**Product**
A palletizing arm with a suction head for sacks.

**Who needs it and why**
Mills and cement and feed plants still stack sacks by hand at the end of the bagging line. They want one machine that serves a conveyor and two pallets.

**Work**
- Woven sacks of 25 to 40 kg, 600 x 400 to 800 x 500 mm, kept level and set down at any heading
- Payload at the tool flange: 50 kg, head included
- 400 sacks an hour, two shifts a day
- Tool axis 1,100 to 1,900 mm from the swing axis; sack tops 250 to 1,300 mm above the floor throughout
- Swing: 270° in all
- Grip: at least 2.5 times the sack's weight

**Limits**
- Fixed to the floor within 1,000 x 800 mm
- Complete, without cabinet and blower: 750 kg at most
- Can be moved by a truck with adjustable forks of 80 x 30 mm section

**Must fit**
- Tool flange to ISO 9409-1-100-6-M8, for other grippers
- 3 x 400 V, from a cabinet that stands apart
- The plant's blower: 30 kPa below room pressure, through a 50 mm hose

**Environment, safety, service**
- Indoors, 0 to 40 °C, flour and cement dust
- ISO 10218-1
- Holds its load and keeps its position count through a power cut
- Drives greased on site without dismantling the arm

**Business**
- 200 a year
- Factory cost: €18,000 at most, without cabinet and blower
- We have machining, welding, sheet-metal, paint and assembly shops. Regular suppliers provide castings, forgings, extrusions, mouldings, gears, drives, rubber goods and electronics.

The designer's answer:

**What the pallet asks of the arm**

An arm that slides out from 1,100 to 1,900 mm would stick out 800 mm further at the back when drawn in. A jointed arm folds upward instead, so I take that. The shoulder sits 260 mm forward of the swing axis, the upper arm is 850 mm long, the forearm 950 mm, and the tool axis lies 190 mm beyond the wrist. With the upper arm 10° above level and the forearm 10° below, the reach is 260 + 850 cos 10° + 950 cos 10° + 190 = 2,223 mm.

Height is tightest at the far edge. At 1,900 mm, with the forearm at its upper limit of 8°, the suction lip comes to about 1,380 mm above the floor. Without the 385 mm stand it would stop near 1,000 mm, below the 1,300 mm asked. The stand is welded from S235 plate and box tube.

**Keeping the sack level without motors**

A six-axis arm could hold the sack level, but it needs two more servos and reducers, and the cost aim speaks against them. Two parallelograms do it instead. The rear rod is as long as the upper arm and the front rod as long as the forearm, with a bell crank at the elbow between them. The load puts little on the front rod. The sack's centre lies up to 38 mm beyond the tool axis, so 490 N x 228 mm over a lever of 350 sin 41° = 230 mm is about 490 N.

A parallelogram loses its hold as it goes flat. I therefore keep the forearm between 8° above level and 88° below, which leaves the front one at least 41° from flat. The working zone itself needs 3° above to 86° below; the rest lets a sack pass over the stack and the cup press down. At the far edge the lip rises only 1,380 - 1,300 = 80 mm above the top layer's level, too little to clear a sack already lying there, so that layer's far sacks go down first. Shoulder and elbow together set this angle, so a stop on either of them cannot guard it. An inductive safety switch in the wrist watches a steel vane on the forearm and opens the stop circuit 2° beyond either limit. Soon after 109° below level the front rod strikes the elbow, so tripping at 90° leaves the arm some 19° to stop in.

All four rod ends and the wrist run on 30206 taper roller bearings, ten in all. Only the crank has a larger pair, 30210.

**Lifting at the far end**

The rods carry the tool's offset from the wrist, so at full reach the 50 kg alone ask 490 N x 1.773 m = 869 N m of the shoulder. With the arm's own weight I estimate 2,300 N m, still to be tested. A 19 N m servo at 80% through 170:1 gives 2,584 N m. A balancer would allow a smaller drive, but it adds a mechanism to buy and service. I leave it out and accept a slower lift at the far end.

The elbow motor could sit at the shoulder and drive through another crank. At the elbow its 11.5 kg cost the shoulder 94 N m, under 4% of its rating, and that saves a driven link with its bearings. It stays at the elbow.

| Axis | Need | Available, continuous |
|---|---|---|
| Swing | about 710 kg m² to accelerate (estimate) | 2,345 N m; 5,860 peak reaches 115°/s in 0.24 s |
| Shoulder | 2,300 N m (estimate) | 2,584 N m |
| Elbow | 960 N m (estimate) | 1,078 N m, the reducer's limit |
| Tool | 64 N m, for a 40 kg sack to 220°/s in 0.2 s | 167 N m, the reducer's limit |

Swing and shoulder share one motor type. The reducers are bought cycloidal units whose main bearings also carry the links; their tilting limits are to be confirmed with the supplier.

The shoulder has only some 280 N m in hand, which 25 kg more at 1.2 m would use up. An iron forearm would add more than that, so upper arm, forearm, wrist, crank and rods are A356 aluminium. Base, turret and rod bracket sit low or near the swing axis, and are ductile iron.

At 200 a year I sand-cast all of these. Sand cores give the arms their closed hollow section, and a pattern costs far less than a die. In return the shapes mostly carry 1.5° of draft and 3 mm of stock on machined faces. The upper arm's beam has 9 mm walls, and its core is held through two oblong openings in each side, of about 125 x 50 mm.

**Stopping a swing that has run away**

At full load and speed the swing carries an estimated 1,430 J. Each polyurethane block, 80 x 75 x 80 mm with its steel back, takes about 1,700 J in 36 mm at 100 kN. That is enough only once the drive is cut: at peak torque the motor would add 5,860 N m x 36/267 = 790 J. A post under the turret strikes it, 52.5 mm below the turret's face, where the post is 50 mm thick: 5,250 N m over 12,270 mm³ is 428 MPa. That calls for tempered 42CrMo4, which yields at about 650 MPa in this size. Before release, the swing needs a safety switch like the forearm's that cuts the drive before the post gets there; how early is to be worked out, and it may take some of the 30° that the joint turns beyond the brief. Shoulder and elbow have smaller blocks, which a driven arm overcomes too. At peak torque the shoulder's motor would add 6,460 N m x 36/202 = 1,150 J, all that its block takes; the elbow's would add 2,695 N m x 25/166 = 406 J to the moving arm's 205 J, and its block takes 425 J. Both need such a switch as well.

**Cables and hose round the joints**

The swing reducer is hollow, so its motor stands 160 mm to the side and drives a 104-tooth gear with a 24-tooth pinion. Six cables rise through a tube of 68 mm bore. They are gripped behind the connectors and at the turret, with 1 m free between, which takes 150° of twist each way. Above that, a 30 mm conduit carries the arm's cables to the wrist.

The suction hose stays outside. Beyond its last tie it is a stretch hose, and it ends in a swivel cuff. With the hose on, the head turns half a turn, which gives a sack any heading. A rotary union would allow more, at more cost.

**Holding a woven sack**

The cup's opening is 290 x 160 mm with round ends, or 0.0409 m². At 30 kPa it holds 1,227 N, 3.1 times a 40 kg sack. The body floats 22 mm on two guide posts, so the arm need not stop exactly at the sack's height. A vacuum switch confirms the grip, and a release valve lets air in.

**Putting it together and keeping it running**

The screws that join the base to the swing reducer are reached from below, through a hatch in the base's floor. So base and turret are joined on the bench, then set on the stand over two locating pins. The upper arm follows with its reducers, then the forearm with the wrist already pinned on, the crank, the rods, the cables and the head. The hatch's cover comes out downward through the stand's top plate.

Each reducer has a grease nipple at its back and a drain on the carrier's side, so new grease passes through the discs. The motors have spring-applied brakes. One lithium cell keeps the encoders counting, and is changed through a lid between the connectors.

**Against the brief**

- Payload 50 kg: met by estimate at full reach, with 89% of the continuous rating used at shoulder and elbow; to be tested.
- 400 sacks an hour: to be tested. Two swings of 150° take about 3.1 s of the 9 s, but the slower lift at far reach eats into the rest. Life at two shifts a day isn't shown; it is to be worked out for reducers, bearings and castings.
- Working zone: met. At the tightest corner, near and low, the arms close to 47°, and the limit is 37°.
- Swing: the joint turns 300°; whether the suction hose follows it freely from the floor is to be tested.
- Level, any heading: met, within the head's half turn.
- Grip: met by area, 3.1 times; leakage through woven cloth to be tested.
- Floor: met, 900 x 680 mm.
- Mass: estimated at 610 kg; adding up the links gives 656 kg. Both are under 750 kg; to be weighed.
- Forks: they fit the two ways of 90 x 76 mm through the base; balance and strength in lifting to be tested.
- Tool flange: met. Its skirt over the reducer's seal is 146 mm across, where the standard has 125 mm, so the front 8 mm are stepped down to that. The grease drain lies behind the step, with 2 mm of metal beside its thread. Supply: met, 400 V servos with their drives in the cabinet. Hose: met, the cuff takes 50 mm.
- Power cut: brakes hold the arm and the cell keeps the counts, to be tested; missed for the sack, which drops once the blower stops. Before release, a battery must be added that keeps blower and cabinet running until the arm has set the sack down, for at least one cycle of 9 s. The battery's size is to be worked out from the power of both. For the cell's gate I specify a lock that only power opens, and the controller keeps it shut while the vacuum switch shows a sack.
- Dust and temperature: to be tested. Flour dust can explode, and no motor or switch here is specified for that; the buyer must say whether the arm will stand in a dust zone. If so, they must change.
- ISO 10218-1: missed until swing, shoulder and elbow have their safety switches, as the buffers can't stop a driven arm; the rest is to be assessed.
- Greasing: nipple and drain on every reducer; access to the elbow's nipple, behind the crank, to be tried.
- Cost: not costed; suppliers' prices and our shops' hours are to be added up against the €18,000 before release. Levelling rods, no balancer, shared motors and bearings, and sand castings serve it.

Weak spots remain. The conduit's loop before the wrist is 440 mm long, and the forearm at 107° below level, which only an overrun past the switch reaches, takes 430. The rod bracket's foot and the wrist's far cheek are thick and may hide small shrinkage voids, so I will have first castings cut open. The forearm's angle limit has a switch but no hard stop; whether the arm stops from full speed before the front rod strikes the elbow is to be tested before any arm is sold. Upward the links are shown free only to 16°, 6° past the switch; at 105 + 112 = 217°/s that is gone in 28 ms, too short to stop in. A monitored speed limit near both ends must be added. The model doesn't yet have this, the safety switches of swing, shoulder and elbow, or the battery.

design.py (build123d, millimetres) builds the pieces and their assembly, and ends with product, the parts list, where each made piece names the folder of its shop programs. Its other words: bodies: what moves as one, the first standing still; joins: how the copies of a body hold; joints: a tree, each at 0 in the pose drawn; holds_by: the pair that keeps a setting, or hand, or load; stops: copies that meet at the end of a range; loops: pins that close a linkage; couples: gears, screws, belts and cables; cables: drawn only; order: each copy with the way it comes from, and how far; show: about six seconds of the product at work; stands: false if it is held, hung or bolted down; mounted: what a wall, door or bench holds; yearly: how many are made in a year; spec: the ratings, loads, sizes and flows of such a product; drives: what moves each axis; tools: tool points with their payload; tolerances: datums, sizes and fits that matter, by piece. Part 1 of 5:

FILE: design.py
"""Four-axis palletizing arm, 50 kg, on a welded stand, with a suction head for sacks."""

import functools
import math
from bisect import bisect
from collections import defaultdict, namedtuple
from itertools import accumulate

from build123d import *


# In every link X runs forward, Z up, and Y along the pitch axes, from the motors' side (near) to the rods' side (far).
UP, DOWN, NEAR, FAR, BACK, FRONT = (0, 0, 1), (0, 0, -1), (0, -1, 0), (0, 1, 0), (-1, 0, 0), (1, 0, 0)
DRAFT = 1.5
LEAN = math.tan(math.radians(DRAFT))
STOCK = 3  # left on cast faces that are machined
BOSS_ROUND = 7  # of a cast boss's rim; it reaches below the stock, so that facing leaves no square edge
EDGE, CAST_EDGE = 0.5, 1.5  # the chamfer on pieces that are too large to tumble: along a cut outline, and along a cast one
EDGE_CLEAR = 2  # the chamfer mill's point runs this far beside the outline
GAP = 3  # between a rod's eye and the lug that carries it

# ---- Skeleton
STAND_H = 385
TURRET_Z = 685
SHOULDER = (260, 295)  # J2 in the turret
UPPER_L, FORE_L = 850, 950
TOOL_X, FLANGE_Z = 190, -205  # J4 and the flange's face, from the wrist pivot
SWING, UPPER_ANGLE, FORE_ANGLE, HEAD_ANGLE = -72, 36, -22, 80
REAR_ARM, REAR_ANGLE = 425, 148  # the crank's two arms
FRONT_ARM, FRONT_ANGLE = 350, 49


def polar(r, angle, centre=(0, 0)):
    return centre[0] + r * math.cos(math.radians(angle)), centre[1] + r * math.sin(math.radians(angle))


def beside(r, angle, aside, centre=(0, 0)):
    """A point on a circle, moved aside along the tangent."""
    return polar(aside, angle + 90, polar(r, angle, centre))


REAR_PIN, FRONT_PIN = polar(REAR_ARM, REAR_ANGLE), polar(FRONT_ARM, FRONT_ANGLE)

# ---- Screws: pitch, tap drill, clearance hole, head diameter, counterbore
Metric = namedtuple("Metric", "pitch core clear head sink")
METRIC = {3: Metric(0.5, 2.5, 3.4, 5.5, 6.5), 4: Metric(0.7, 3.3, 4.5, 7, 8), 5: Metric(0.8, 4.2, 5.5, 8.5, 10), 6: Metric(1, 5, 6.6, 10, 11),
          8: Metric(1.25, 6.8, 9, 13, 15), 10: Metric(1.5, 8.5, 11, 16, 18), 12: Metric(1.75, 10.2, 13.5, 18, 20), 16: Metric(2, 14, 17.5, 24, 32)}

# ---- Bought drives. Bolts: (count, pitch circle, thread, angle of the first)
Bolts = namedtuple("Bolts", "n pcd m start")
Servo = namedtuple("Servo", "frame length flange spigot spigot_h bolts shaft shaft_l key end_m bearing seal kg rating")  # key: DIN 6885 width, height, length, depth in shaft and hub
SERVO_150 = Servo(150, 285, 18, 130, 5, Bolts(4, 165, 10, 45), 28, 58, (8, 7, 40, 4, 3.3), 8, (35, 72, 17), (35, 47, 7), 18, "400 V 4 kW, 19 N m, 2000 to 3000 rpm")
SERVO_130 = Servo(130, 285, 14, 110, 5, Bolts(4, 145, 8, 45), 22, 57, (6, 6, 32, 3.5, 2.8), 6, (30, 62, 16), (30, 42, 7), 11.5, "400 V 2 kW, 9.55 N m, 2000 to 3000 rpm")
SERVO_80 = Servo(80, 204, 9, 70, 3, Bolts(4, 90, 5, 45), 19, 35, (6, 6, 20, 3.5, 2.8), 6, (25, 47, 12), (25, 35, 5), 4, "400 V 1 kW, 3.2 N m, 3000 rpm")
POWER_PLUG, ENCODER_PLUG, SOCKET_H = (23, 12), (17, 7), 12  # coupling thread and cable
# Cycloidal reducers; heights count from the carrier's face
Reducer = namedtuple("Reducer", "carrier nose front flange f0 f1 pilot rear height bore cranks inner outer face_ring ratio rating")
RV_320C = Reducer(310, 12, 344, 440, 60, 85, 380, 98, 98, 138, 108, Bolts(12, 255, 12, 15), Bolts(16, 414, 12, 1), 200, 35.6, "320C hollow, 35.6 to 1, 2940 N m")
RV_320E = Reducer(245, 8, 284, 325, 48, 78, 284, 105, 125, 50, 66, Bolts(12, 210, 12, 0), Bolts(16, 304, 12, 0), 155, 170, "320E, 170 to 1, 3136 N m")
RV_110E = Reducer(182, 8, 208, 244, 33, 58, 208, 78, 92, 40, 49, Bolts(12, 154, 10, 0), Bolts(12, 226, 10, 15), 120, 160, "110E, 160 to 1, 1078 N m")
RV_20E = Reducer(105, 5, 121, 145, 20, 40, 121, 51, 65, 18, 28, Bolts(6, 82, 8, 15), Bolts(12, 133, 6, 0), 42, 81, "20E, 81 to 1, 167 N m")
DOWEL_D, DOWEL_L = 8, 20
# Beside a pilot or a round dowel stands a diamond pin: its two lands clock the piece, and its flanks give way to the scatter of the distance
DIAMOND_LAND, DIAMOND_FLANK, DIAMOND_PLAY, DIAMOND_PRESS = 1, 30, 0.05, 0.02
DIAMOND_COLLAR, DIAMOND_SEAT = (3, 1.8), (4, 2)  # larger than the pin by, and height: it is pressed to its sunk collar, which the other piece covers
CORD, GROOVE = 3, (4, 2.5)  # the reducers' O-rings; their grooves' width and depth
TOOLING_D = 7  # holes by which a casting is screwed to the machine's table
LEAD_IN = 0.8
FIT, WIDE_FIT = 0.04, 0.2  # a spigot is this much under its bore; the J1 carrier, the harness collar and the J2 and J3 cases centre no gear, and have more play
STATIC_CORD, STATIC_GROOVE = 2, (2.7, 1.6)  # the O-rings of cable tube, harness collar, motor seat and crank cap
# Grease goes in behind each reducer's spur gears, passes its discs and bearings, and leaves by a drain on the carrier's side
DRAINS = {"J1": (18, 1.5), "J2": (14, 1.5), "J3": (14, 1.5), "J4": (10, 1)}
DRAIN_PLUG_L, DRAIN_SUNK = 10, 1.5
# Each axis has a pair of reamed holes that an 8 mm pin lines up (J4: a gauge with two pins), to set its encoder's count
ZEROS = {"J2": 90, "J3": -90}  # upper arm upright, forearm level; J1 and J4 point forward
ZERO_DEPTH = 8
RATING_PLATE = (48, 26, 0.5)
GASKET_T, GASKET_SET, LID_T = 2, 1.7, 2  # a lid's rubber gasket, free and squeezed; the lid's sheet

# ---- Hard stops: two polyurethane buffers on each of J1 to J3. Squeezed by 45% of its length, a block bears 18 MPa and has taken 8.4 J for each cm3 displaced
Buffer = namedtuple("Buffer", "name wide high long m apart screw grams")  # along the radius, along the axis, long; its two screws' thread, spacing and length
J1_BUFFER = Buffer("Swing buffer", 80, 75, 80, 8, 36, 16, (500, 275))  # 1,700 J at 100 kN; at full reach, load and speed the swing brings 1,430 J
J2_BUFFER = Buffer("Buffer", 70, 60, 80, 8, 30, 16, (345, 190))  # 1,150 J at 70 kN
J3_BUFFER = Buffer("Elbow buffer", 40, 56, 56, 6, 28, 20, (120, 100))  # 425 J at 37 kN; at full load and speed the elbow brings 205 J
BUFFER_PLATE = 6  # their steel backs

Taper = namedtuple("Taper", "name bore od width cone cup roller n angle lean apex reach grams")
T_30206 = Taper("30206", 30, 62, 17.25, 16, 14, 7.5, 16, 13.856, 11.927, -100.123, 111.295, (76, 154))
T_30210 = Taper("30210", 50, 90, 21.75, 20, 17, 9.4, 20, 15.996, 14.12, -127.99, 143.474, (178, 362))
Pivot = namedtuple("Pivot", "bearing seal first sleeve width nut cap cap_h bolts")  # nut: across, thick, its tab washer
NUT_PITCH, TAB = 1.5, (6, 2.5)  # the washer's inner tab: wide, deep
PRESS, SLIDE = 0.012, -0.014  # the journals of wrist pin and centre gear are k5, those whose cones a nut holds g6
ROD_PIVOT = Pivot(T_30206, (38, 52, 7), 9.5, 6, 54, (45, 9, 0), 90, 10, Bolts(6, 75, 5, 0))
CRANK_PIVOT = Pivot(T_30210, (60, 80, 8), 10.5, 16, 76, (70, 11, 1.25), 130, 14, Bolts(6, 112, 6, 0))
WRIST_SEAL = (38, 62, 7)  # as large as the bearing, so that both cheeks are bored in one pass
SEAL_LIP = 1.5  # the shoulder that a seal stops on
SHIM = 0.5  # under the wrist's two caps; chosen from 0.2 to 0.8 to set its bearings
EYE_R, LUG_R, LUG_T = 47, 51, 34
PIN_FLANGE, PIN_BOLTS = (84, 11), Bolts(6, 64, 6, 30)
REAR_ROD_Y, FRONT_ROD_Y = 185, 128
HALF_EYE = ROD_PIVOT.width / 2

# ---- Stand
STAND_L, STAND_W = 630, 500
FLOOR_PLATE = (900, 680, 15)
FLOOR_OUTLINE, TOP_OUTLINE = (*FLOOR_PLATE[:2], 10), (STAND_L, STAND_W, 6)  # length, width, corner radius
TOP_T, TOP_STOCK, TOP_SEAT_X = 20, 2, 150  # after welding, the top plate is faced outward from here, where the base's feet bear
STAND_DOWEL, STAND_DOWELS = (12, 24), ((-252, -200), (252, 200))  # one round, one diamond: they set the base in the same place each time
LEG, RAIL_H, SILL_H = 50, 40, 80
LEG_TUBE, RAIL_TUBE = (8, 12), (4, 6)  # wall and corner radius; the welder bevels the legs' ends and welds them right through
LEG_L = STAND_H - TOP_T - FLOOR_PLATE[2]
ANCHORS = [(x, y) for x in (-375, 0, 375) for y in (-290, 0, 290) if x or y]

# ---- Base; heights from its mounting face
FOOT, FOOT_H, FOOT_CORNER, FOOT_RELIEF = (STAND_L + 12, STAND_W + 2), 40, 35, (310, 8)
BASE_BOLTS = [(i * x, j * y) for x, y in ((285, 175), (215, 218)) for i in (-1, 1) for j in (-1, 1)]
BOX_H, BASE_WALL = 205, 9
BOX_PLAN = ((236, 84), (152, 250), (-152, 250), (-256, 138))  # the corners of one side
REAR_BOX_W, REAR_FACE, REAR_WALL = 270, -317, 12
FORK_WAY, FORK_Y, FORK_Z = (90, 76), 190, 148  # two closed ways for a truck's forks run through the box
BASE_LABEL = (-286, 128)
NECK_R, NECK_H = 208, 258
J1_FACE = TURRET_Z - STAND_H - RV_320C.f1
J1_WALL, DECK, FOOT_SKIN = 28, 11, 14
FLOOR_T, HATCH, HATCH_AT, HATCH_RIM = 10, (392, 312, 120), (-40, 0), 19  # the box's floor, its opening, and how far the bottom cover laps over it
COVER_Z = FOOT_RELIEF[1] + STOCK
COVER_SCREWS = [(HATCH_AT[0] + i * u, j * v) for i in (-1, 1) for j in (-1, 1) for u, v in (polar(HATCH[2] + 10, a, (HATCH[0] / 2 - HATCH[2], HATCH[1] / 2 - HATCH[2])) for a in (0, 45, 90))]
TUBE = (80, 68, 164)  # cable tube: outside, bore, height
TUBE_FLANGE, TUBE_SPIGOT, TUBE_BOLTS, TUBE_TRACK = (120, 6), 10, Bolts(4, 102, 6, 45), 20
# The harness is gripped only on the turret and behind the connectors. It is laid untwisted with J1 at zero, and takes the 150 degrees each way in a free length of 1 m
Core = namedtuple("Core", "d x y angle")  # a cable's size, its place in the turret's grommet, and its place round the bundle
HARNESS = {"J1 power": Core(12, 10, -23, 294), "J1 encoder": Core(7, -8, -26, 243), "J2 power": Core(12, 20, 14, 35), "J2 encoder": Core(7, 26, -7, 345)}
TRUNKS = {"arm power": Core(13, -11, 10, 120), "arm signal": Core(11, -16, -3, 195)}  # above the grommet these two run in the conduit
CONDUIT_AT, HARNESS_D, HARNESS_TIE = (-13, 4), 32, (-205, -38, 160)
MOUTH_BUSH, MOUTH_Z = (78, 56, 6, 13), J1_FACE - J1_WALL - STOCK  # flange, bore, flange's height, spigot's height
J1_DRAIN, DRAIN_RIB = (65, 188), 34  # where it leaves the gear room, and its height
COLLAR, COLLAR_SPIGOT, COLLAR_BOLTS, COLLAR_RING_Z = (136, 6), 112, Bolts(4, 124, 5, 55), -4
GROMMET, GRIP = (77, 6), 1  # two such discs are glued together, hole on hole; their holes are this much under their cables
GROMMET_ROOM, COLLAR_FLOOR, TRUNK_WAY = (80, 10.5), (1, 7), 28  # the lid squeezes them into this room, and so closes them on each cable
COLLAR_H = COLLAR_FLOOR[1] + GROMMET_ROOM[1]
GROMMET_LID, GROMMET_BOLTS = (106, 8), Bolts(4, 94, 5, 80)
FITTING_THREAD, FITTING_H, FITTING_SOCKET = (32, 1.5), 30, 22  # the conduit starts in a fitting on that lid
STOP_R, STOP_ANGLE, STOP_Z = 267, 158, BOX_H + 5 + J1_BUFFER.high / 2  # the middle of each J1 buffer's face
STOP_TOP = STOP_Z + J1_BUFFER.high / 2 + 2
STOP_POST, POST_SOCKET, POST_BOSS, POST_PRESS = (50, 160), 70, 90, 0.06  # what strikes them
POST_HEAD = (90, 52)  # its diameter, and across its two flats
J1_ZERO_R, J1_ZERO_ANGLE = 229, -28
PANEL, PANEL_Z, PANEL_OPENING = (250, 176, 6), 105, (206, 126)
PANEL_SCREWS = [(u, v) for u in (-104, 0, 104) for v in (-78, 78)]
PANEL_REBATE, PANEL_REBATE_DEPTH, PANEL_FOAM = (222, 142, 20), 4, 6  # the plate lies on the casting, and squeezes a foam gasket into this rebate
CELL_WINDOW, CELL_LID, CELL_LID_SCREWS = (46, 76, 6), (74, 104, 6), (60, 64)  # between the two connectors
Socket = namedtuple("Socket", "name y long grams rating")  # the two heavy connectors differ in size, so that neither hood fits the other's housing
POWER_SOCKET = Socket("Connector", -66, 93, (260, 340), "size 16B, 40 poles, 500 V 16 A")
SIGNAL_SOCKET = Socket("Signal", 66, 73, (210, 270), "size 10B, 42 poles, 250 V 10 A")
SOCKETS, SOCKET_RISE, SOCKET_CUTOUT = (POWER_SOCKET, SIGNAL_SOCKET), 18, 35
BOARD, BOARD_HOLES, STANDOFF = (70, 100, 1.6), (60, 90), 20
CELL_PINS, CELL_HOLES = 52, ((-6, -23.25), (6, 23.25))  # an AA holder: between its two pins, and its fixing holes
PLATE_EARTH, BASE_EARTH = (-6, 56), (0, -50, J1_FACE - J1_WALL - 8)
CABINET_EARTH = (-84, 56)

# ---- Turret; heights from the J1 reducer's flange
DISC_R, DISC_H, DISC_PAD = 223, 64, 58
BOSS_R, BOSS_H = 68, 78
BOSS_CORE = COLLAR_SPIGOT - 2 * STOCK  # cored so wide, the boss freezes with the disc round it
COLLAR_Z = BOSS_H - STOCK
RING_R, RING_WALL, RING_Y = 162, 12, (-70, 70)
J2_MOTOR_Y, J2_FACE_Y = 2, 37
MODULE, PINION_Z, GEAR_Z, BACKLASH = 2.5, 24, 104, 0.15
J1_ANGLE = 215
J1_MOTOR = polar(MODULE * (PINION_Z + GEAR_Z) / 2, J1_ANGLE)
GEAR_Z0, GEAR_W, GEAR_WEB = 20, 22, 27
GEAR_ROOM, GEAR_BOLTS = (276, 46), Bolts(6, 146, 8, 0)
GEAR_BEARING, GEAR_BEARING_Z = (100, 125, 13), 44
WAVE_WASHER, WAVE_GAP = (114, 124, 0.6, 4), 2  # bore, outside, strip and free height; it stands between the outer ring and its shoulder, and takes up the stack's scatter
TUBE_SEAL, TUBE_SEAL_Z = (80, 100, 10), 60
SEAT_H, SEAT_NECK, SEAT_PLATE, SEAT_SPIGOT, SEAT_BOLTS = 47, 122, 15, (78, 5), Bolts(4, 98, 8, -10)
SEAT_RING = 112  # its O-ring runs outside the screws
J1_NIPPLE, J1_VENT = polar(160, -70), polar(160, 62)  # the vent lets the air out at the first filling only
J2_STOP_R, J2_STOP_Y, J2_STOPS = 202, 40, ((-45, -1), (194, 1))  # each buffer's face, and the way to its seat
J2_DRAIN, J2_ZERO_Y = (165, 22.5), 36
BRACKET_Y, BRACKET_FOOT = (65, REAR_ROD_Y - HALF_EYE - GAP), 24
BRACKET_SCREWS = [(-176, 42), (-146, 42), (-68, 176), (-26, 176)]
BRACKET_DOWELS = [(-94, 174), (0, 174)]
BRACKET_PIN = (SHOULDER[0] + REAR_PIN[0], SHOULDER[1] + REAR_PIN[1] - DISC_PAD)

# ---- Upper arm
UPPER_Y, UPPER_PARTING, ARM_WALL = (85, 185), 122, 9
HUB_R, HUB_Y = 177, (75, 190)
HEAD_R, HEAD_Y = 137, (22, 160)
HUB_PAD, HUB_PAD_AT, HUB_PAD_H = (38, 104), (204, 6), 32  # on the hub's rim: its size; radius and angle; height over the beam
SLOTS, SLOT = ((290, -6), (535, -14)), (128, 52)
J3_MOTOR_Y, J3_FACE_Y = -35, 0
HUB_LUGS, HUB_LUG_HALF, HUB_LUG_R, HUB_LUG_Y = (60, -41), 12, (170, 240), (14, 140)  # their ends reach over the turret's ring to its buffers
J3_STOP_R, J3_STOP_Y, J3_STOPS = 166, 50, ((168, -1), (112, 1))  # each buffer's face, and the way to its seat
SHAFT_Y, SHAFT_FLANGE, SHAFT_BOLTS = 128, (140, 14), Bolts(6, 110, 10, 0)
J2_NIPPLE, J3_NIPPLE = polar(118, 180), polar(88, -100, (UPPER_L, 0))
UPPER_CLAMPS = ((130, -72), (420, -62))

# ---- Crank and rods
CRANK_Y = 165  # the near face of its hub
CRANK_PLATE = REAR_ROD_Y + HALF_EYE + GAP
CRANK_FRONT_Y = FRONT_ROD_Y + HALF_EYE + GAP
CRANK_PARTING = 224
CRANK_WEB = 14  # the rear arm's web is as thick as its corners with the rims, and feeds them
ROD_H, ROD_W, ROD_WEB, ROD_BOW, ROD_BOSS = 56, 40, 12, 66, 372

# ---- Forearm. Rows: along it, underside, top, far face, near face, fullness
FORE_PARTING = -10
FORE_ROWS = [(60, -116, 116, 16, -78, 3.5), (150, -120, 124, 50, -80, 3.5), (260, -110, 120, 56, -78, 3.3), (380, -96, 104, 58, -74, 3.2), (520, -84, 88, 59, -70, 3.2),
             (660, -76, 76, 59, -66, 3.2), (800, -68, 68, 58, -62, 3.3), (945, -58, 60, 54, -56, 3.4)]
ELBOW_R, ELBOW_Y = 137, (-86, 18)
NOSE_R, NOSE_HALF = 66, 61
FORE_LUGS, FORE_LUG_R, FORE_LUG_Y = ((-46, 1), (129, -1)), 190, (-30, 80)  # the face that meets each elbow buffer, and the way into the lug
J3_DRAIN, J3_ZERO_ANGLE, J3_ZERO_Y = (255, -13), 121, 38
ELBOW_WASHER, ELBOW_SUNK = (10.5, 20, 2), 13  # a hardened washer under each carrier screw
FORE_OPENINGS, FORE_OPENING = ((410, 8), (680, 0)), (120, 48)
FORE_CLAMPS = ((205, 70, -86), (555, 14, -76), (825, 6, -68))  # along, across, the pad's face
# Within FORE_RANGE, the forearm's angle to the level, the front rod keeps off the upper arm and 24 degrees or more from its dead centre. The controller keeps to FORE_WORK.
# A switch in the level wrist sees a vane on the forearm's nose; 2 degrees beyond FORE_WORK it loses the vane and opens the stop circuit, whatever the encoders say
FORE_RANGE, FORE_WORK, LIMIT_BEYOND = (-107, 16), (-88, 8), 2
LIMIT_R, LIMIT_ANGLE, LIMIT_SWITCH, LIMIT_THREAD = 60, sum(FORE_WORK) / 2, (50, 24), (12, 1)  # the switch's place; its thread's length and its spot face
VANE, VANE_HALF = (42, 68, 3), (FORE_WORK[1] - FORE_WORK[0]) / 2 + LIMIT_BEYOND
VANE_SCREWS = [polar(49, a) for a in (-35, 35)]

# ---- Wrist
CHEEK = NOSE_HALF + GAP
CHEEK_OUT = CHEEK + LUG_T
J4_MOTOR_Z, J4_FACE_Z, BOWL_RIM = -70, -183, -45
WRIST_WINDOW, WRIST_WINDOW_AT = (66, 32), (112, -38)
HOUSING_R, HOUSING_Z = 85, -168
J4_BREATHER_Z, J4_NIPPLE_Z, J4_SPOT = -78, -114, 112
J4_DRAIN, J4_ZERO_Z = (112, 15), -156
LUG_WINDOW, WINDOW_RIM = ((92, -36, 20), (230, -36, 20), (232, 226, 52), (92, 108, 70)), (12, 3)
WRIST_PLATE, WRIST_PLATE_AT, WRIST_PLATE_SCREWS = (62, 26, 1.5), (168, -103), 32
WRIST_BACK, WRIST_LEAN, WRIST_BOX_Y = (99, -101), 5.5, -44  # the wall between the cheeks, which carries the tool's socket
WRIST_TIE, TIE_ANGLE, BUNDLE = (80, -58), 60, 17  # a tie grips the cables where they leave the conduit
WRIST_EAR, EAR_R, EAR_ANGLE = (56, -116), 15, 30  # the holder of the conduit's end stands on this ear, and points so
FLANGE_D, FLANGE_T = 146, 33
TOOL_BOLTS, TOOL_PILOT, TOOL_RIM = Bolts(6, 100, 8, 30), (63, 6), (125, 8)  # ISO 9409-1-100-6-M8; the rim is the flange's stepped front edge

# ---- Conduit clamps
CONDUIT_D, HOSE_D = 30, 50
CLAMP_W, CLAMP_T, CLAMP_RISE, CLAMP_FOOT, CLAMP_TOP, CLAMP_HOLES = 60, 3, 36, 30, 52, 30
CLAMP_PAD = (CLAMP_W + 10, CLAMP_FOOT + 12, 10)  # the cast pad under each bracket's foot
HOLDER_H, HOLDER_X, HOLDER_L, HOLDER_GRIP = 26, 44, 22, 0.6
TEE_L, TEE_SOCKET, TEE_BRANCH = 56, 14, 44  # the first holder on the forearm is a tee, from which the J3 motor's leads branch off
J3_LEADS = ((10, 5), (7, -5.5))  # each one's size, and its place across the branch

# ---- Suction head; X along its plate, heights from the tool flange
COLUMN_H, COLUMN_D, COLUMN_FLANGE, COLUMN_BOLTS = 92, 52, (125, 12), Bolts(4, 32, 8, 45)
COLUMN_DOWELS, COLUMN_WASHER = 36, (8.4, 16, 1.6)  # two dowels this far apart clock the plate and carry the J4 torque
HEAD_PLATE, HEAD_PLATE_Y, HEAD_CORNER = (300, 230, 10), 20, 60
HEAD_NOTCH = (-74, 42, 46)  # from, to, its floor
CUP, CUP_AT, CUP_WALL, CUP_ROOM = (330, 200, 46), (-30, 90), 20, 34
CUP_STEP = (250, 130, 20)
FLOAT = 22  # the body rises this far when it lands on a sack
GUIDE_X, GUIDE_D, GUIDE_L, GUIDE_HEAD, GUIDE_WASHER = 96, 20, 68, (40, 6), 4  # the washer is rubber, and cushions each lift
GUIDE_PLAY, GUIDE_SOCKET = 0.2, 20  # play for the two posts' spacing; each stands in a bored socket, which takes its bending
BUSH, BUSH_SEAT, BUSH_FLANGE, BUSH_BOLTS = (31, GUIDE_L - GUIDE_WASHER - HEAD_PLATE[2] - FLOAT), 25, (48, 5), Bolts(4, 39, 4, 45)
SPIGOT, SPIGOT_FLANGE, SPIGOT_BOLTS = (45, 39, 64), (76, 5), Bolts(4, 62, 5, 45)
SPIGOT_AT = (28, 26)  # so far out that the hose clears flange and housing even if it rises straight
CUFF_Z, CLIP_Z, CLIP_W = 30, (33, 51), 9
SWIVEL_D, SWIVEL_MOUTH, SWIVEL_NECK, SWIVEL_SOCKET = 58, 94, 12, 16  # the ring that turns on the cuff's neck, and takes the hose
HEAD_TURN = (-75, 105)
SWITCH_AT, VALVE_X, VALVE_Z = (42, -28), 50, -52  # vacuum switch and release valve
JUNCTION, JUNCTION_SCREWS, JUNCTION_AT, LEAD_WAY = (44, 20, 14), 32, (-26, 14), (14, 8)  # both are wired to a box on the body, and float with it
BODY_LABEL = (8, -46)
SWITCH_PORT, VALVE_PORT, PORT_L = (12, 1.5), (16, 1.5), 12  # ISO 9974
SCREEN, SCREEN_SCREWS = (150, 108, 1.5), (136, 94)
PLENUM, PLENUM_Y, LIP_T = (128, 84, 8), 6, 15


# ================================================================ Shapes that several pieces share

def facing(at, out, x=None):
    """The plane through a point whose normal points out of the metal."""
    return Plane(origin=at, x_dir=x or (FRONT if abs(out[0]) < 0.9 else FAR), z_dir=out)


def along(at, way, distance):
    return tuple(Vector(at) + Vector(way) * distance)


def circle_of(bolts, at, out):
    """The places of a ring of bolts. On the pitch axes angles run from X to Z, else from X to Y."""
    spots = [polar(bolts.pcd / 2, bolts.start + 360 * k / bolts.n) for k in range(bolts.n)]
    return [(at[0] + u, at[1], at[2] + v) if out[1] else (at[0] + u, at[1] + v, at[2]) for u, v in spots]


def radial(r, angle, y, centre=(0, 0)):
    """A point round a pitch axis, and the way out from the axis there."""
    (x, z), (u, v) = polar(r, angle, centre), polar(1, angle)
    return (x, y, z), (u, 0, v)


def outline(*corners):
    """A flat face through corners (u, v) or (u, v, radius)."""
    if sum(a[0] * b[1] - a[1] * b[0] for a, b in zip(corners, corners[1:] + corners[:1])) < 0:
        corners = corners[::-1]
    runs = []
    for before, corner, after in zip(corners[-1:] + corners[:-1], corners, corners[1:] + corners[:1]):
        p = Vector(*corner[:2])
        a, b = (Vector(*before[:2]) - p).normalized(), (Vector(*after[:2]) - p).normalized()
        half, r = math.radians(a.get_angle(b)) / 2, corner[2] if len(corner) > 2 else 0
        runs.append([p + a * (r / math.tan(half)), p + (a + b).normalized() * (r / math.sin(half) - r), p + b * (r / math.tan(half))] if r else [p])
    edges = []
    for run, following in zip(runs, runs[1:] + runs[:1]):
        if len(run) == 3:
            edges.append(Edge.make_three_point_arc(*run))
        if (run[-1] - following[0]).length > 1e-6:
            edges.append(Edge.make_line(run[-1], following[0]))
    return Face(Wire(edges))


def oblong(length, width, r, at=(0, 0), angle=0):
    """A rectangle with round corners: a slot if r is half its width, a disc if half of both."""
    if length == width == 2 * r:
        return Pos(*at) * Face(Wire.make_circle(r))
    return Pos(*at) * Rot(0, 0, angle) * outline(*[(i * length / 2, j * width / 2, r) for i, j in ((1, 1), (-1, 1), (-1, -1), (1, -1))])


def disc(r, at=(0, 0)):
    return oblong(2 * r, 2 * r, r, at)


def tapered(face, height, edge=0, draft=DRAFT):
    """A flat face drawn up (or down) with draft, its far edge rounded."""
    solid = Solid.extrude_taper(face, (0, 0, abs(height)), draft)
    if edge:
        solid = solid.fillet(edge, solid.faces().sort_by(Axis.Z)[-1].edges())
    return solid if height > 0 else solid.mirror(Plane.XY)


def drawn(face, y0, y1, parting, edge=4, draft=DRAFT):
    """A side view (X, Z) as a cast solid from y0 to y1, with draft both ways from the parting. edge: the round of both rims, or of each."""
    rounds = edge if isinstance(edge, tuple) else (edge, edge)
    halves = [tapered(face, parting - y, min(r, abs(parting - y) - 1), draft) for y, r in zip((y0, y1), rounds) if y != parting]
    return facing((0, parting, 0), NEAR) * (halves[0].fuse(halves[1]) if halves[1:] else halves[0])


def recess(face, mouth, floor, edge=4):
    """A cast pocket in a side view, from y = mouth to y = floor."""
    return facing((0, mouth, 0), NEAR) * tapered(face, mouth - floor, edge, 2)


def upright(face, z0, z1, edge=0, draft=DRAFT):
    """A plan view as a cast solid that narrows from z0 toward z1."""
    return Pos(0, 0, z0) * tapered(face, z1 - z0, edge, draft)


def turned(profile, plane=Plane.XY):
    """A profile of (radius, height) points, revolved about the plane's normal."""
    return plane * Solid.revolve(Plane.XZ * outline(*profile), 360, Axis.Z)


def rod_of(d, z0, z1, at=(0, 0)):
    return Solid.make_cylinder(d / 2, z1 - z0, Plane((*at, z0)))


def ring_of(outer, inner, z0, z1):
    return turned([(inner / 2, z0), (outer / 2, z0), (outer / 2, z1), (inner / 2, z1)])


def slab(face, z0, z1):
    return Solid.extrude(Pos(0, 0, z0) * face, (0, 0, z1 - z0))


def section(x, y0, y1, z0, z1, n, mid, slope):
    """A rounded section across X: y0 to y1 wide at mid, z0 to z1 high, of fullness n. Both halves lean in from mid by slope."""
    y, half, edges = (y0 + y1) / 2, (y1 - y0) / 2, []
    for high in (z1 - mid, z0 - mid):
        lean = slope * abs(high)
        turns = [k * math.pi / 400 for k in range(401)]
        rise = [abs(math.sin(t)) ** (2 / n) if 0 < k < 400 else 0 for k, t in enumerate(turns)]
        fine = [Vector(x, y + (half - lean * r) * math.copysign(abs(math.cos(t)) ** (2 / n), math.cos(t)), mid + high * r) for t, r in zip(turns, rise)]
        run = [0, *accumulate((b - a).length for a, b in zip(fine, fine[1:]))]
        spots = [(bisect(run, s := run[-1] * k / 12) - 1, s) for k in range(1, 12)]
        points = [fine[0], *(fine[i] + (fine[i + 1] - fine[i]) * ((s - run[i]) / (run[i + 1] - run[i])) for i, s in spots), fine[-1]]
        ways = [Vector(0, -lean, way * high).normalized() * (run[-1] / 12) for way in (1, -1)]
        edges.append(Edge.make_spline(points, ways, parameters=list(range(13)), scale=False))
    return Wire(edges)


def lofted(rows, parting, wall=0):
    """A smooth beam through rows (x, underside, top, far face, near face, fullness); with wall, the room inside it."""
    return Solid.make_loft([Plane.XZ * section(x, low + wall, high - wall, wall - far, -near - wall, n, -parting, LEAN) for x, low, high, far, near, n in rows])


# ================================================================ Machined features
# Each is listed for the piece's programs; machine() then takes their metal off the part that is being built.

Pocket = namedtuple("Pocket", "at out length width r rise cored kind x")
Holes = namedtuple("Holes", "spots out d depth thread tapped sink reamed through cone", defaults=[0])
Break = namedtuple("Break", "path out wide window")
FEATURES, CHIPS = [], []


def cut(*solids):
    add(list(solids), mode=Mode.SUBTRACT)


def machine():
    """Takes off what the features since the last call remove."""
    cut(*CHIPS)
    CHIPS.clear()


def pocket(at, out, size, rise, cored=0, kind="rough", x=None):
    """A flat floor at `at`, cleared for `rise` above it. size: a diameter, or (length, width, corner radius); cored: the hole that is there before.
    kind: "rough"; "face" where the cutter runs out all round; "fit" for an H7 seat with a lead-in; "line" for one half of a bore that is finished right through;
    "open" for a bore that is only roughed and given its lead-in from this side, and "finish" for the pass that then sizes it from the other; "mouth" for a lead-in that is cut from behind;
    "back" for a face that is cut from behind, through its bore; "groove" for a ring whose inner diameter is `cored`."""
    length, width, r = (size, size, size / 2) if isinstance(size, (int, float)) else size
    plane = facing(at, out, x)
    FEATURES.append(Pocket(tuple(at), out, length, width, r, rise, cored, kind, tuple(plane.x_dir)))
    if kind in ("fit", "line", "open", "mouth"):
        CHIPS.append(turned([(0, 0), (r, 0), (r, rise - LEAD_IN), (r + LEAD_IN, rise), (0, rise)], plane))
    elif kind == "groove":
        CHIPS.append(plane * ring_of(length, cored, 0, rise))
    else:
        CHIPS.append(plane * slab(oblong(length, width, r), 0, rise))


def break_edge(face, z, out, wide=EDGE, window=False):
    """Chamfers a plan view's outline at height z, from above or below: round the piece, or round a window in it."""
    side, way = -1 if window else 1, out[2]
    point, mouth = [Pos(0, 0, z + way * rise) * face.outer_wire().offset_2d(-side * (wide + rise)) for rise in (-wide - EDGE_CLEAR, 0.5)]
    FEATURES.append(Break(point, out, wide, window))
    cone = Solid.make_loft([point, mouth], True)
    CHIPS.append(cone if window else Solid.extrude(Face(point.offset_2d(1)), (0, 0, way * (wide + EDGE_CLEAR + 0.5))) - cone)


def holes(spots, out, d, depth, thread=None, tapped=0, sink=None, reamed=0, through=False, point=140):
    """Drilled holes with their mouths at spots. thread: (diameter, pitch); sink: (diameter, depth, metal above the mouth) of a counterbore; reamed: depth at size d."""
    FEATURES.append(Holes([tuple(s) for s in spots], out, d, depth, thread, tapped, sink, reamed, through))
    core = d / 2
    profile = [(0, -depth - (0 if through else core / math.tan(math.radians(point / 2)))), (core, -depth)]
    top = core
    if thread:
        top = thread[0] / 2
        profile = [(0, -depth), (top, -depth)] if through else profile + [(core, -tapped), (top, -tapped)]
    profile += [(top, -sink[1]), (sink[0] / 2, -sink[1]), (sink[0] / 2, sink[2]), (0, sink[2])] if sink else [(top, 0), (0, 0)]
    CHIPS.extend(turned(profile, facing(s, out)) for s in spots)


def tapped(spots, out, m, depth, through=False, pitch=None):
    core, pitch = (m - pitch, pitch) if pitch else (METRIC[m].core, METRIC[m].pitch)
    holes(spots, out, core, depth if through else depth + 3 * pitch, (m, pitch), depth, through=through)


def clearance(spots, out, m, depth, sunk=0, above=0):
    holes(spots, out, METRIC[m].clear, depth, sink=(METRIC[m].sink, sunk, above) if sunk else None, through=True)


def countersunk(spots, out, m, depth):
    """For ISO 10642 screws."""
    d, cone = METRIC[m].clear, 2.3 * m
    FEATURES.append(Holes([tuple(s) for s in spots], out, d, depth, None, 0, None, 0, True, cone))
    CHIPS.extend(turned([(0, -depth), (d / 2, -depth), (d / 2, (d - cone) / 2), (cone / 2, 0), (0, 0)], facing(s, out)) for s in spots)


def tooling(spots, out, depth):
    holes(spots, out, TOOLING_D, depth, through=True)


def dowelled(spots, out, depth=DOWEL_L / 2 + 1, d=DOWEL_D):
    holes(spots, out, d, depth + 0.6, reamed=depth)


def diamond_seat(spots, out, depth=DOWEL_L / 2 + 1, d=DOWEL_D, through=False):
    """A reamed hole for a diamond pin's shank, counterbored for its collar."""
    holes(spots, out, d, depth if through else depth + 0.6, sink=(d + DIAMOND_SEAT[0], DIAMOND_SEAT[1], 0.5), reamed=depth, through=through)


def zero_hole(at, out, through=0):
    holes([at], out, DOWEL_D, (through or ZERO_DEPTH) + 0.6, reamed=through or ZERO_DEPTH, through=bool(through), point=118)


def drain(axis, depth):
    (m, pitch), (at, out) = DRAINS[axis], DRAIN_MOUTHS[axis]
    holes([at], out, m - pitch, depth, (m, pitch), DRAIN_PLUG_L + 4, point=118)


def pair(plane, apart, z=0):
    """Two points either side of a plane's origin, along its X."""
    return [tuple(plane.from_local_coords((way * apart / 2, 0, z))) for way in (-1, 1)]


def motor_seat(motor, at, far, face):
    """A motor's seat at `at`, on the near side of a wall that reaches to y = far. Its bore and face are finished from the reducer's side, in one set-up with the carrier's pilot."""
    x, y, z = at
    pocket((x, y - 1, z), NEAR, face, STOCK - 1)
    pocket((x, far + 1, z), NEAR, motor.spigot + FIT, far + 1 - y, kind="open")
    pocket((x, y - 2, z), FAR, motor.spigot + FIT, far - y + 2, kind="finish")
    pocket(at, NEAR, round(1.36 * motor.frame), 5, 104, "back")
    tapped(circle_of(motor.bolts, at, NEAR), NEAR, motor.bolts.m, 20)


def dowel_spot(reducer, at, out):
    """The diamond pin that clocks a carrier lies between its first two screws."""
    return circle_of(reducer.inner._replace(n=1, start=reducer.inner.start + 180 / reducer.inner.n), at, out)


def cup_heights(pivot):
    """From an eye's sealed face: the first cup's front, the sleeve's two ends, the second cup's front, the second cone's back."""
    b = pivot.bearing
    back = pivot.first + b.width
    return back - b.cup, back, back + pivot.sleeve, back + pivot.sleeve + b.cup, back + pivot.sleeve + b.width


def bearing_seat(pivot, sealed, out, width, cored=0):
    """An eye, bored from its cap's side in one set-up: bearing seat, relief for the cage, seal seat and the cap's screws."""
    shoulder, (shaft, seal, _) = cup_heights(pivot)[0], pivot.seal
    pocket(along(sealed, out, shoulder), out, pivot.bearing.od, width - shoulder, cored, "fit")
    pocket(along(sealed, out, pivot.first - 0.5), out, pivot.bearing.od - 4, shoulder - pivot.first + 0.5, cored)
    pocket(along(sealed, out, SEAL_LIP), out, seal, pivot.first - 0.5 - SEAL_LIP, cored, "fit")
    if cored:  # the lip behind the seal is then opened from its own side
        pocket(along(sealed, out, SEAL_LIP + 1), tuple(-v for v in out), shaft + 9, SEAL_LIP + 1, cored)
    else:
        pocket(along(sealed, out, -STOCK - 1), out, shaft + 9, SEAL_LIP + STOCK + 1)
    tapped(circle_of(pivot.bolts, along(sealed, out, width), out), out, pivot.bolts.m, 2.6 * pivot.bolts.m)


def pin_seat(at, out):
    """The bore and screw holes of a rod pin, whose flange lies at `at`."""
    pocket(along(at, out, -LUG_T - STOCK - 1), out, ROD_PIVOT.seal[0], LUG_T + STOCK + 1, kind="fit")
    tapped(circle_of(PIN_BOLTS, at, out), out, PIN_BOLTS.m, 15)


def clamp_spots(x, y, z, angle):
    """The two screws of a conduit bracket whose foot lies at x, z and whose top points along angle."""
    return [(u, y, v) for u, v in (polar(s * CLAMP_HOLES / 2, angle + 90, (x, z)) for s in (-1, 1))]


# ================================================================ Castings: each has its pattern, its cores, and is then machined. The foundry heat-treats the aluminium ones to T6
# Before painting, the mouths of their holes and the run-outs of their milled seats are deburred by hand, 0.2 to 0.5

DRAIN_MOUTHS = {"J1": ((BOX_PLAN[0][0] - 4.5, 0, J1_DRAIN[1]), FRONT), "J2": radial(RING_R + 2, *J2_DRAIN, SHOULDER), "J3": radial(ELBOW_R + 1, *J3_DRAIN),
                "J4": ((*polar(FLANGE_D / 2, J4_DRAIN[0]), J4_DRAIN[1]), (*polar(1, J4_DRAIN[0]), 0))}
# The buffers' seats are left as cast, and lean with the draft
J1_SEATS = [facing((*beside(STOP_R, way * STOP_ANGLE, way * J1_BUFFER.long), STOP_Z), (*polar(1, way * (STOP_ANGLE - 90)), LEAN), (*polar(1, way * STOP_ANGLE), 0)) for way in (1, -1)]
J2_SEATS = [facing((x, J2_STOP_Y, z), (u, LEAN, v), radial(1, angle, 0)[1])
            for angle, way in J2_STOPS for (x, z), (u, v) in [(beside(J2_STOP_R, angle, way * J2_BUFFER.long, SHOULDER), polar(1, angle - way * 90))]]
J3_SEATS = [facing((x, J3_STOP_Y, z), (u, -LEAN, v), radial(1, angle, 0)[1])
            for angle, way in J3_STOPS for (x, z), (u, v) in [(beside(J3_STOP_R, angle, way * J3_BUFFER.long, (UPPER_L, 0)), polar(1, angle - way * 90))]]
LIMIT_AT = radial(LIMIT_R, LIMIT_ANGLE, CHEEK_OUT - 3)[0]
WRIST_BOX = facing((WRIST_BACK[0], WRIST_BOX_Y, WRIST_BACK[1]), radial(1, 180 - WRIST_LEAN, 0)[1], radial(1, -90 - WRIST_LEAN, 0)[1])
WRIST_PLATE_ON = facing((WRIST_PLATE_AT[0], 2 - CHEEK_OUT, WRIST_PLATE_AT[1]), NEAR)


def buffer_spots(buffer, seat=Plane.XY, z=0):
    """A buffer's two screws lie side by side along the axis."""
    return pair(Plane(seat.origin, seat.y_dir, seat.z_dir), buffer.apart, z)


def buffer_holes(buffer, seats):
    for seat in seats:
        tapped(buffer_spots(buffer, seat), tuple(seat.z_dir), buffer.m, buffer.screw - BUFFER_PLATE + 2)


def hatch(beyond=0):
    """The opening in the base's floor, or an outline that lies so far beyond it: (length, width, corner radius)."""
    return HATCH[0] + 2 * beyond, HATCH[1] + 2 * beyond, HATCH[2] + beyond


def base_plan(inset):
    plan = outline(*[(x, y, 22) for x, y in BOX_PLAN], *[(x, -y, 22) for x, y in BOX_PLAN[::-1]])
    return Face(plan.outer_wire().offset_2d(-inset)) if inset else plan


def foot_plan(rear=-FOOT[0] / 2):
    x, y, c = FOOT[0] / 2, FOOT[1] / 2, FOOT_CORNER
    corner = y - c + x + rear
    return outline(*[(u, v, 8) for u, v in ((x - c, y), (c - x, y), (rear, corner), (rear, -corner), (c - x, -y), (x - c, -y), (x, c - y), (x, y - c))])


@functools.cache
def base_pattern():
    seat = J1_BUFFER.long - (STOP_Z - BOX_H + 8) * LEAN
    block = outline(*[(*beside(STOP_R + u, way * STOP_ANGLE, way * seat), 4) for u, way in ((-44, 1), (42, 1), (42, -1), (-44, -1))])
    with BuildPart() as base:
        add([upright(foot_plan(), -STOCK, FOOT_H, 3), upright(base_plan(0), -STOCK, BOX_H, 7), upright(disc(NECK_R), BOX_H - 2, NECK_H, 3),
             upright(oblong(160, REAR_BOX_W + 10, 12, (REAR_FACE - 7 + 80, 0)), -STOCK, BOX_H - 4, 4),  # connector box
             upright(oblong(92, 180, 20, (REAR_FACE + 50, 0)), BOX_H - 12, BOX_H + 2, 1.5), upright(block, BOX_H - 8, STOP_TOP, 1.5)])  # the J1 buffers bear on this block
        cut(*[upright(disc(13, polar(NECK_R + 2, 22.5 * k)), NECK_H + 1, NECK_H - 26, 5, 3) for k in range(16)],  # flutes
            upright(disc(RV_320C.front / 2 + 11), NECK_H + 1, J1_FACE + 8, 4, 3))
    return base.part


def foot_pockets():
    """The foot is hollow between its rim, its bolts' bosses and the box"""
    with BuildSketch() as plan:
        RectangleRounded(STAND_L - 16, STAND_W - 26, 40)
        add([base_plan(-2), oblong(2 * STAND_L, REAR_BOX_W + 14, 0, (-STAND_L, 0)), oblong(FOOT_RELIEF[0] + 20, 2 * STAND_W, 0), *[disc(44, p) for p in BASE_BOLTS]], mode=Mode.SUBTRACT)
    return [slab(face, -STOCK, FOOT_H - FOOT_SKIN) for face in plan.faces() if face.area > 2000]


def fork_way(side, wall=0):
    """With a wall, the way's shell, which joins the deck and the box's side."""
    wide, high = FORK_WAY
    return Plane.YZ * slab(oblong(wide + 4 * wall, high + 4 * wall, 8 + wall, (side * (FORK_Y + wall), FORK_Z + wall)), -STAND_L / 2, STAND_L / 2)


@functools.cache
def base_core():
    with BuildPart() as core:
        add([upright(base_plan(BASE_WALL), -STOCK, BOX_H - DECK, 5), upright(oblong(130, REAR_BOX_W - 3 * BASE_WALL, 10, (REAR_FACE + REAR_WALL + 65, 0)), -STOCK, BOX_H - 16, 3)])
        cut(upright(disc(RV_320C.carrier / 2 - 4), BOX_H - DECK + 1, MOUTH_Z, 5, 20))  # the thick floor under the reducer
        cut(slab(oblong(STAND_L, STAND_W, 0) - oblong(*hatch(), HATCH_AT), FOOT_RELIEF[1], FOOT_RELIEF[1] + FLOOR_T))  # the floor that shuts the box off from the gap under it
        cut(*[upright(disc(9, at[:2]), BOX_H - DECK, at[2] - STOCK, 1) for at in (BASE_EARTH, HARNESS_TIE)],  # bosses of earth screw, harness tie and zero hole
            upright(disc(14, polar(J1_ZERO_R, J1_ZERO_ANGLE)), BOX_H, BOX_H - 18, 3))
        add([turned([(174, BOX_H - 20), (198, BOX_H - 20), (196, BOX_H + 2, 6), (176, BOX_H + 2, 6)]), turned([(66, J1_FACE - 40), (112, J1_FACE - 40), (108, J1_FACE - 12, 6), (68, J1_FACE - 12, 6)]), *foot_pockets()])
        cut(*[fork_way(side, BASE_WALL - 1) for side in (-1, 1)], upright(oblong(200, DRAIN_RIB, 12, (J1_DRAIN[0] + 81, 0)), J1_FACE, J1_DRAIN[1] - DRAIN_RIB / 2, 8))
        add([rod_of(TUBE[1] - 2 * STOCK, 100, J1_FACE + 8), facing((REAR_FACE, 0, PANEL_Z), BACK) * slab(oblong(*PANEL_OPENING, 12), -30, 10),
             facing((REAR_FACE, 0, PANEL_Z), BACK) * slab(oblong(*PANEL_REBATE), -PANEL_REBATE_DEPTH, 10),
             slab(oblong(FOOT_RELIEF[0], STAND_W + 20, 0), -STOCK, FOOT_RELIEF[1]),
             slab(oblong(10, STAND_W + 10, 0, (REAR_FACE - 5, 0)), -STOCK, BOX_H)])  # the core gives the connector plate a face without draft
    return core.part

def make_base():
    rv = RV_320C
    with BuildPart() as base:
        add(base_pattern())
        cut(base_core(), fork_way(-1), fork_way(1))
        for way in (-1, 1):
            pocket((way * 238, 0, 0), DOWN, (180, STAND_W + 10, 0), STOCK, kind="face")
        dowelled([(*p, 0) for p in STAND_DOWELS], DOWN, STAND_DOWEL[1] / 2 + 2, STAND_DOWEL[0])
        pocket((*HATCH_AT, COVER_Z), DOWN, hatch(HATCH_RIM + 2), STOCK, HATCH[1])
        tapped([(*p, COVER_Z) for p in COVER_SCREWS], DOWN, 5, FLOOR_T - STOCK + 1, True)
        holes(circle_of(rv.inner, (0, 0, J1_FACE - J1_WALL), UP), DOWN, METRIC[12].clear, J1_WALL + 1, sink=(22, 0, STOCK + 1), through=True)
        pocket((0, 0, J1_FACE), UP, rv.carrier + WIDE_FIT, 8, TUBE[1] - 2 * STOCK, "fit")
        pocket((0, 0, J1_FACE - TUBE_FLANGE[1]), UP, TUBE_FLANGE[0] + 1, TUBE_FLANGE[1], TUBE[1] - 2 * STOCK)
        pocket((0, 0, J1_FACE - TUBE_FLANGE[1] - TUBE_SPIGOT - 1), UP, TUBE[0], TUBE_SPIGOT + 1, TUBE[1] - 2 * STOCK, "fit")
        pocket((0, 0, J1_FACE - J1_WALL - STOCK - 1), UP, TUBE[1], J1_WALL + STOCK + 1 - TUBE_FLANGE[1], TUBE[1] - 2 * STOCK)
        tapped(circle_of(TUBE_BOLTS, (0, 0, J1_FACE - TUBE_FLANGE[1]), UP), UP, 6, 14)
        diamond_seat(dowel_spot(rv, (0, 0, J1_FACE), UP), UP)
        buffer_holes(J1_BUFFER, J1_SEATS)
        drain("J1", DRAIN_MOUTHS["J1"][0][0] - J1_DRAIN[0] + 5)
        holes([(J1_DRAIN[0], 0, J1_FACE)], UP, 8, J1_FACE - J1_DRAIN[1], point=118)
        zero_hole((*polar(J1_ZERO_R, J1_ZERO_ANGLE), BOX_H), UP)
        holes([HARNESS_TIE], DOWN, METRIC[6].core, 15, (6, METRIC[6].pitch), 12, (22, 0, STOCK + 1))
        holes([BASE_EARTH], DOWN, METRIC[5].core, 13, (5, METRIC[5].pitch), 10, (22, 0, STOCK + 1))
        clearance([(x, y, FOOT_H) for x, y in BASE_BOLTS], UP, 16, FOOT_H + 1, 2, 1)
        tapped([(REAR_FACE, u, PANEL_Z + v) for u, v in PANEL_SCREWS], BACK, 6, REAR_WALL + 6, True)
        tooling(circle_of(rv.inner._replace(n=4, start=60), (0, 0, J1_FACE + 8), UP), UP, J1_WALL + STOCK + 9)
        tooling([(x, way * y, FOOT_H) for x, y in STAND_DOWELS for way in (-1, 1)], UP, FOOT_H + STOCK + 1)
        break_edge(foot_plan(REAR_FACE), 0, DOWN, CAST_EDGE)
        machine()
    return base.part


def ribs(at, r, floor, high, y1):
    """Six ribs round a motor, in a recess of radius r."""
    slope = turned([(0, -1), (r + 6, -1), (r + 6, high), (r - 3, high), (r - 22, 4), (0, 4)], facing((at[0], floor, at[1]), NEAR))
    return [slope & drawn(oblong(26, 12, 3, polar(r - 9, a, at), a), floor - high - 5, y1, y1, 0) for a in range(30, 390, 60)]


@functools.cache
def turret_pattern():
    (y0, y1), (zero_x, zero_y) = RING_Y, polar(J1_ZERO_R, J1_ZERO_ANGLE)
    rim = [(0, -10), (DISC_R - CAST_EDGE - 10, -10), (DISC_R, CAST_EDGE), (DISC_R, 8), (DISC_R - 6, 16), (DISC_R - 6, 44), (DISC_R, 50), (DISC_R, DISC_H + 1), (0, DISC_H + 1)]
    near_pockets = (((136, 76, 6), (178, 76, 6), (178, 142, 6), (136, 174, 6)), ((190, 60, 5), (228, 92, 5), (218, 126, 5), (190, 136, 5)), ((238, 100, 4), (272, 126, 3), (230, 126, 4)))
    seat = J2_BUFFER.long - J2_STOP_Y * LEAN
    lugs = [outline(*[(*beside(u, angle, way * v, SHOULDER), r) for u, v, r in ((110, seat, 0), (J2_STOP_R + 41, seat, 6), (J2_STOP_R + 41, seat + 22, 12), (110, seat + 90, 0))]) for angle, way in J2_STOPS]
    with BuildPart() as turret:
        add([turned(rim) & drawn(oblong(600, DISC_H + 5.5, 0, (0, DISC_H / 2 - 2.75)), -240, 240, 0, 0, 1),
             rod_of(2 * BOSS_R, 30, BOSS_H + 10) & drawn(oblong(200, 100, 0, (0, BOSS_H - 50)), -80, 80, 0, 0),
             drawn(disc(RING_R + 2, SHOULDER), y0, y1, 0),
             drawn(outline((122, 30), (186, 30, 20), (366, 180), (122, 300)), y0 + 2, y1 - 2, 0),  # the web that carries the ring
             slab(oblong(POST_BOSS + 44, POST_BOSS, POST_BOSS / 2, (STOP_R - 22, 0)), -10, 145) & drawn(oblong(700, 160, 0, (0, 80 - STOCK)), -60, 60, 0, 0),  # boss of the J1 stop post
             drawn(oblong(26, 54, 7, (zero_x, 28)), zero_y - 11, 0, 0, 3),  # lug of the zero hole
             *[drawn(lug, 0, y1, 0, 2) for lug in lugs]])  # the J2 buffers bear on these; they end with the ring, clear of the reducer's screw heads
        cut(recess(disc(RING_R - RING_WALL + 1, SHOULDER), y0 - 1, J2_MOTOR_Y - STOCK, 6), recess(disc(RV_320E.front / 2 + 8, SHOULDER), y1 + STOCK + 1, J2_FACE_Y + 6, 3),
            *[recess(outline(*corners), y0, y0 + 32, 1.5) for corners in near_pockets],
            recess(outline((146, 74, 8), (206, 74, 8), (254, 120, 5), (200, 134, 30), (146, 166, 8)), y1 + STOCK, 2, 2))
        cut(turned([(132, -1), (RV_320E.front / 2 + 3, -1), (RV_320E.front / 2 + 2, 22, 5), (133, 22, 5)], facing((SHOULDER[0], J2_FACE_Y + 6, SHOULDER[1]), NEAR)))
        add(ribs(SHOULDER, RING_R - RING_WALL, J2_MOTOR_Y - STOCK, 44, 0))
        add(drawn(oblong(26, 30, 3, polar(139, J2_DRAIN[0], SHOULDER), J2_DRAIN[0]), 4, J2_FACE_Y + 2, 4, 0))  # the drain crosses the groove in this bridge
    return turret.part


def turret_core():
    """The gear room"""
    r, gear, neck = RV_320C.pilot / 2 - STOCK, GEAR_ROOM[0] / 2 - STOCK, BOSS_CORE / 2
    room = turned([(0, -10), (r, -10), (r, 14), (r - 5, 34, 6), (gear, 34), (gear, GEAR_ROOM[1] - STOCK), (neck, GEAR_ROOM[1] - STOCK), (neck, BOSS_H + 10), (0, BOSS_H + 10)])
    return room.cut(*[upright(disc(13, p), 35, 19, 3) for p in BRACKET_SCREWS])  # bosses that keep the bracket's screws out of the grease


def socket_core():
    return rod_of(STOP_POST[0] - 2 * STOCK, -10, POST_SOCKET - STOCK, (STOP_R, 0))


def make_turret():
    (x, z), rv, motor, race = SHOULDER, RV_320E, SERVO_150, GEAR_BEARING_Z + GEAR_BEARING[2] + WAVE_GAP
    with BuildPart() as turret:
        add(turret_pattern())
        cut(turret_core(), socket_core())
        nose = STOP_R + POST_BOSS / 2
        pocket(((nose - DISC_R) / 2, 0, 0), DOWN, (nose + DISC_R + 2, 2 * DISC_R + 2, 0), 6, kind="face")
        pocket((0, 0, 14), DOWN, RV_320C.pilot + FIT, 14, RV_320C.pilot - 2 * STOCK, "fit")
        pocket((0, 0, GEAR_ROOM[1]), DOWN, GEAR_ROOM[0], 12, BOSS_CORE)
        pocket((0, 0, race), DOWN, GEAR_BEARING[1], race - GEAR_ROOM[1], BOSS_CORE, "fit")
        pocket((0, 0, BOSS_H + 1), DOWN, COLLAR_SPIGOT, BOSS_H + 1 - race, BOSS_CORE, "fit")
        tapped(circle_of(RV_320C.outer, (0, 0, 0), DOWN), DOWN, 12, 24)
        pocket((STOP_R, 0, POST_SOCKET), DOWN, STOP_POST[0], POST_SOCKET, kind="fit")
        zero_hole((*polar(J1_ZERO_R, J1_ZERO_ANGLE), 3.5), DOWN, 50)
        pocket((0, 0, COLLAR_Z), UP, 2 * BOSS_R + 2, STOCK + 1, TUBE[0] + 6, "back")
        pocket((0, 0, COLLAR_Z - 2), UP, COLLAR_SPIGOT, 2, COLLAR_SPIGOT, "mouth")
        tapped(circle_of(COLLAR_BOLTS, (0, 0, COLLAR_Z), UP), UP, COLLAR_BOLTS.m, 8)
        pocket((*J1_MOTOR, DISC_PAD), UP, SEAT_NECK + 12, DISC_H - DISC_PAD)
        pocket((*J1_MOTOR, 17), UP, SEAT_SPIGOT[0] + FIT, DISC_PAD - 17, kind="fit")
        tapped(circle_of(SEAT_BOLTS, (*J1_MOTOR, DISC_PAD), UP), UP, 8, 15)
        for x0, y0, length, width in ((-120, 132, 180, 142), (-47, 160, 142, 86), (-172, 56, 110, 76)):  # seat of the rod bracket
            pocket((x0, y0, DISC_PAD), UP, (length, width, 12), DISC_H - DISC_PAD)
        tapped([(*p, DISC_PAD) for p in BRACKET_SCREWS], UP, 12, 28)
        dowelled([(*BRACKET_DOWELS[0], DISC_PAD)], UP)
        diamond_seat([(*BRACKET_DOWELS[1], DISC_PAD)], UP)
        holes([(*p, DISC_PAD + 4) for p in (J1_NIPPLE, J1_VENT)], UP, METRIC[6].core, 30, (6, 1), 14)
        motor_seat(motor, (x, J2_MOTOR_Y, z), J2_FACE_Y + 6, 240)
        clearance(circle_of(rv.inner, (x, J2_MOTOR_Y, z), NEAR), NEAR, 12, J2_FACE_Y - J2_MOTOR_Y + 1, 13, 1)
        pocket((x, J2_FACE_Y, z), FAR, rv.carrier + FIT, 6, motor.spigot - 2, "fit")
        diamond_seat(dowel_spot(rv, (x, J2_FACE_Y, z), FAR), FAR)
        buffer_holes(J2_BUFFER, J2_SEATS)
        drain("J2", RING_R + 6 - motor.spigot / 2)
        zero_hole(*radial(RING_R + 1.5, HUB_LUGS[0] + ZEROS["J2"], J2_ZERO_Y, SHOULDER))
        machine()
    return turret.part


BRACKET_PARTING = BRACKET_Y[1] - LUG_T / 2


@functools.cache
def bracket_pattern():
    (y0, y1), (px, pz), p, foot = BRACKET_Y, BRACKET_PIN, BRACKET_PARTING, BRACKET_FOOT + STOCK
    column = ((-158, -STOCK), (-38, -STOCK), (-38, 408, 10), (-92, 408, 20), (-204, 305, 60), (-204, 215, 120), (-158, 90, 100))
    with BuildPart() as bracket:
        add([drawn(outline(*column), y0, y1 - 2, p, 6), drawn(disc(LUG_R, BRACKET_PIN), y1 - LUG_T - STOCK, y1 + STOCK, p, BOSS_ROUND),
             drawn(outline((px - 30, pz - 90), (px + 58, pz - 70), (px + LUG_R - 3, pz), (px - LUG_R + 3, pz)), y1 - LUG_T + 2, y1 - 3, p),
             drawn(oblong(72, foot + 2, 12, (-160, foot / 2 - STOCK - 1)), 24, y1 - 6, p, (9, 3), 1), drawn(oblong(126, foot + 1, 12, (-47, foot / 2 - STOCK - 0.5)), y1 - 30, 194, p, 9, 1)])
    return bracket.part


def bracket_core():
    room = ((-145, BRACKET_FOOT + 8, 10), (-51, BRACKET_FOOT + 8, 10), (-51, 360, 10), (-124, 360, 14), (-191, 299, 48), (-191, 217, 108), (-145, 92, 112))
    return drawn(outline(*room), BRACKET_Y[0] + 10, BRACKET_Y[1] + 25, BRACKET_PARTING, 6)


def make_rod_bracket():
    (_, y1), (px, pz) = BRACKET_Y, BRACKET_PIN
    with BuildPart() as bracket:
        add(bracket_pattern())
        cut(bracket_core())
        pocket((-90, 110, 0), DOWN, (220, 180, 0), 6, kind="face")
        dowelled([(*p, 0) for p in BRACKET_DOWELS], DOWN)
        clearance([(*p, 0) for p in BRACKET_SCREWS], DOWN, 12, BRACKET_FOOT)
        pocket((-160, 58, BRACKET_FOOT + 11), NEAR, (100, 30, 10), 35)  # the tops of the two feet
        pocket((-47, 160, BRACKET_FOOT + 11), FAR, (150, 30, 10), 35)
        pocket((px, y1, pz), FAR, 2 * LUG_R + 4, STOCK)
        pocket((px, y1 - LUG_T, pz), NEAR, 2 * LUG_R + 4, STOCK)
        pin_seat((px, y1 - LUG_T, pz), NEAR)
        tooling([(x, BRACKET_Y[0], z) for x, z in ((-128, 80), (-68, 80), (-170, 280), (-68, 340))], NEAR, 11)
        machine()
    return bracket.part


def upper_beam(w):
    """The side view of the upper arm's beam, or with a wall w of the room in it."""
    return outline((40, -162 + w), (270, -110 + w, 700 + w), (530, -104 + w, 700 + w), (745, -150 + w, 60 - w), (UPPER_L - 20, -126 + w), (UPPER_L - 20, 126 - w),
                   (700, 84 - w, 300 + w), (520, 78 - w, 1500 + w), (290, 100 - w, 700 + w), (40, 166 - w))
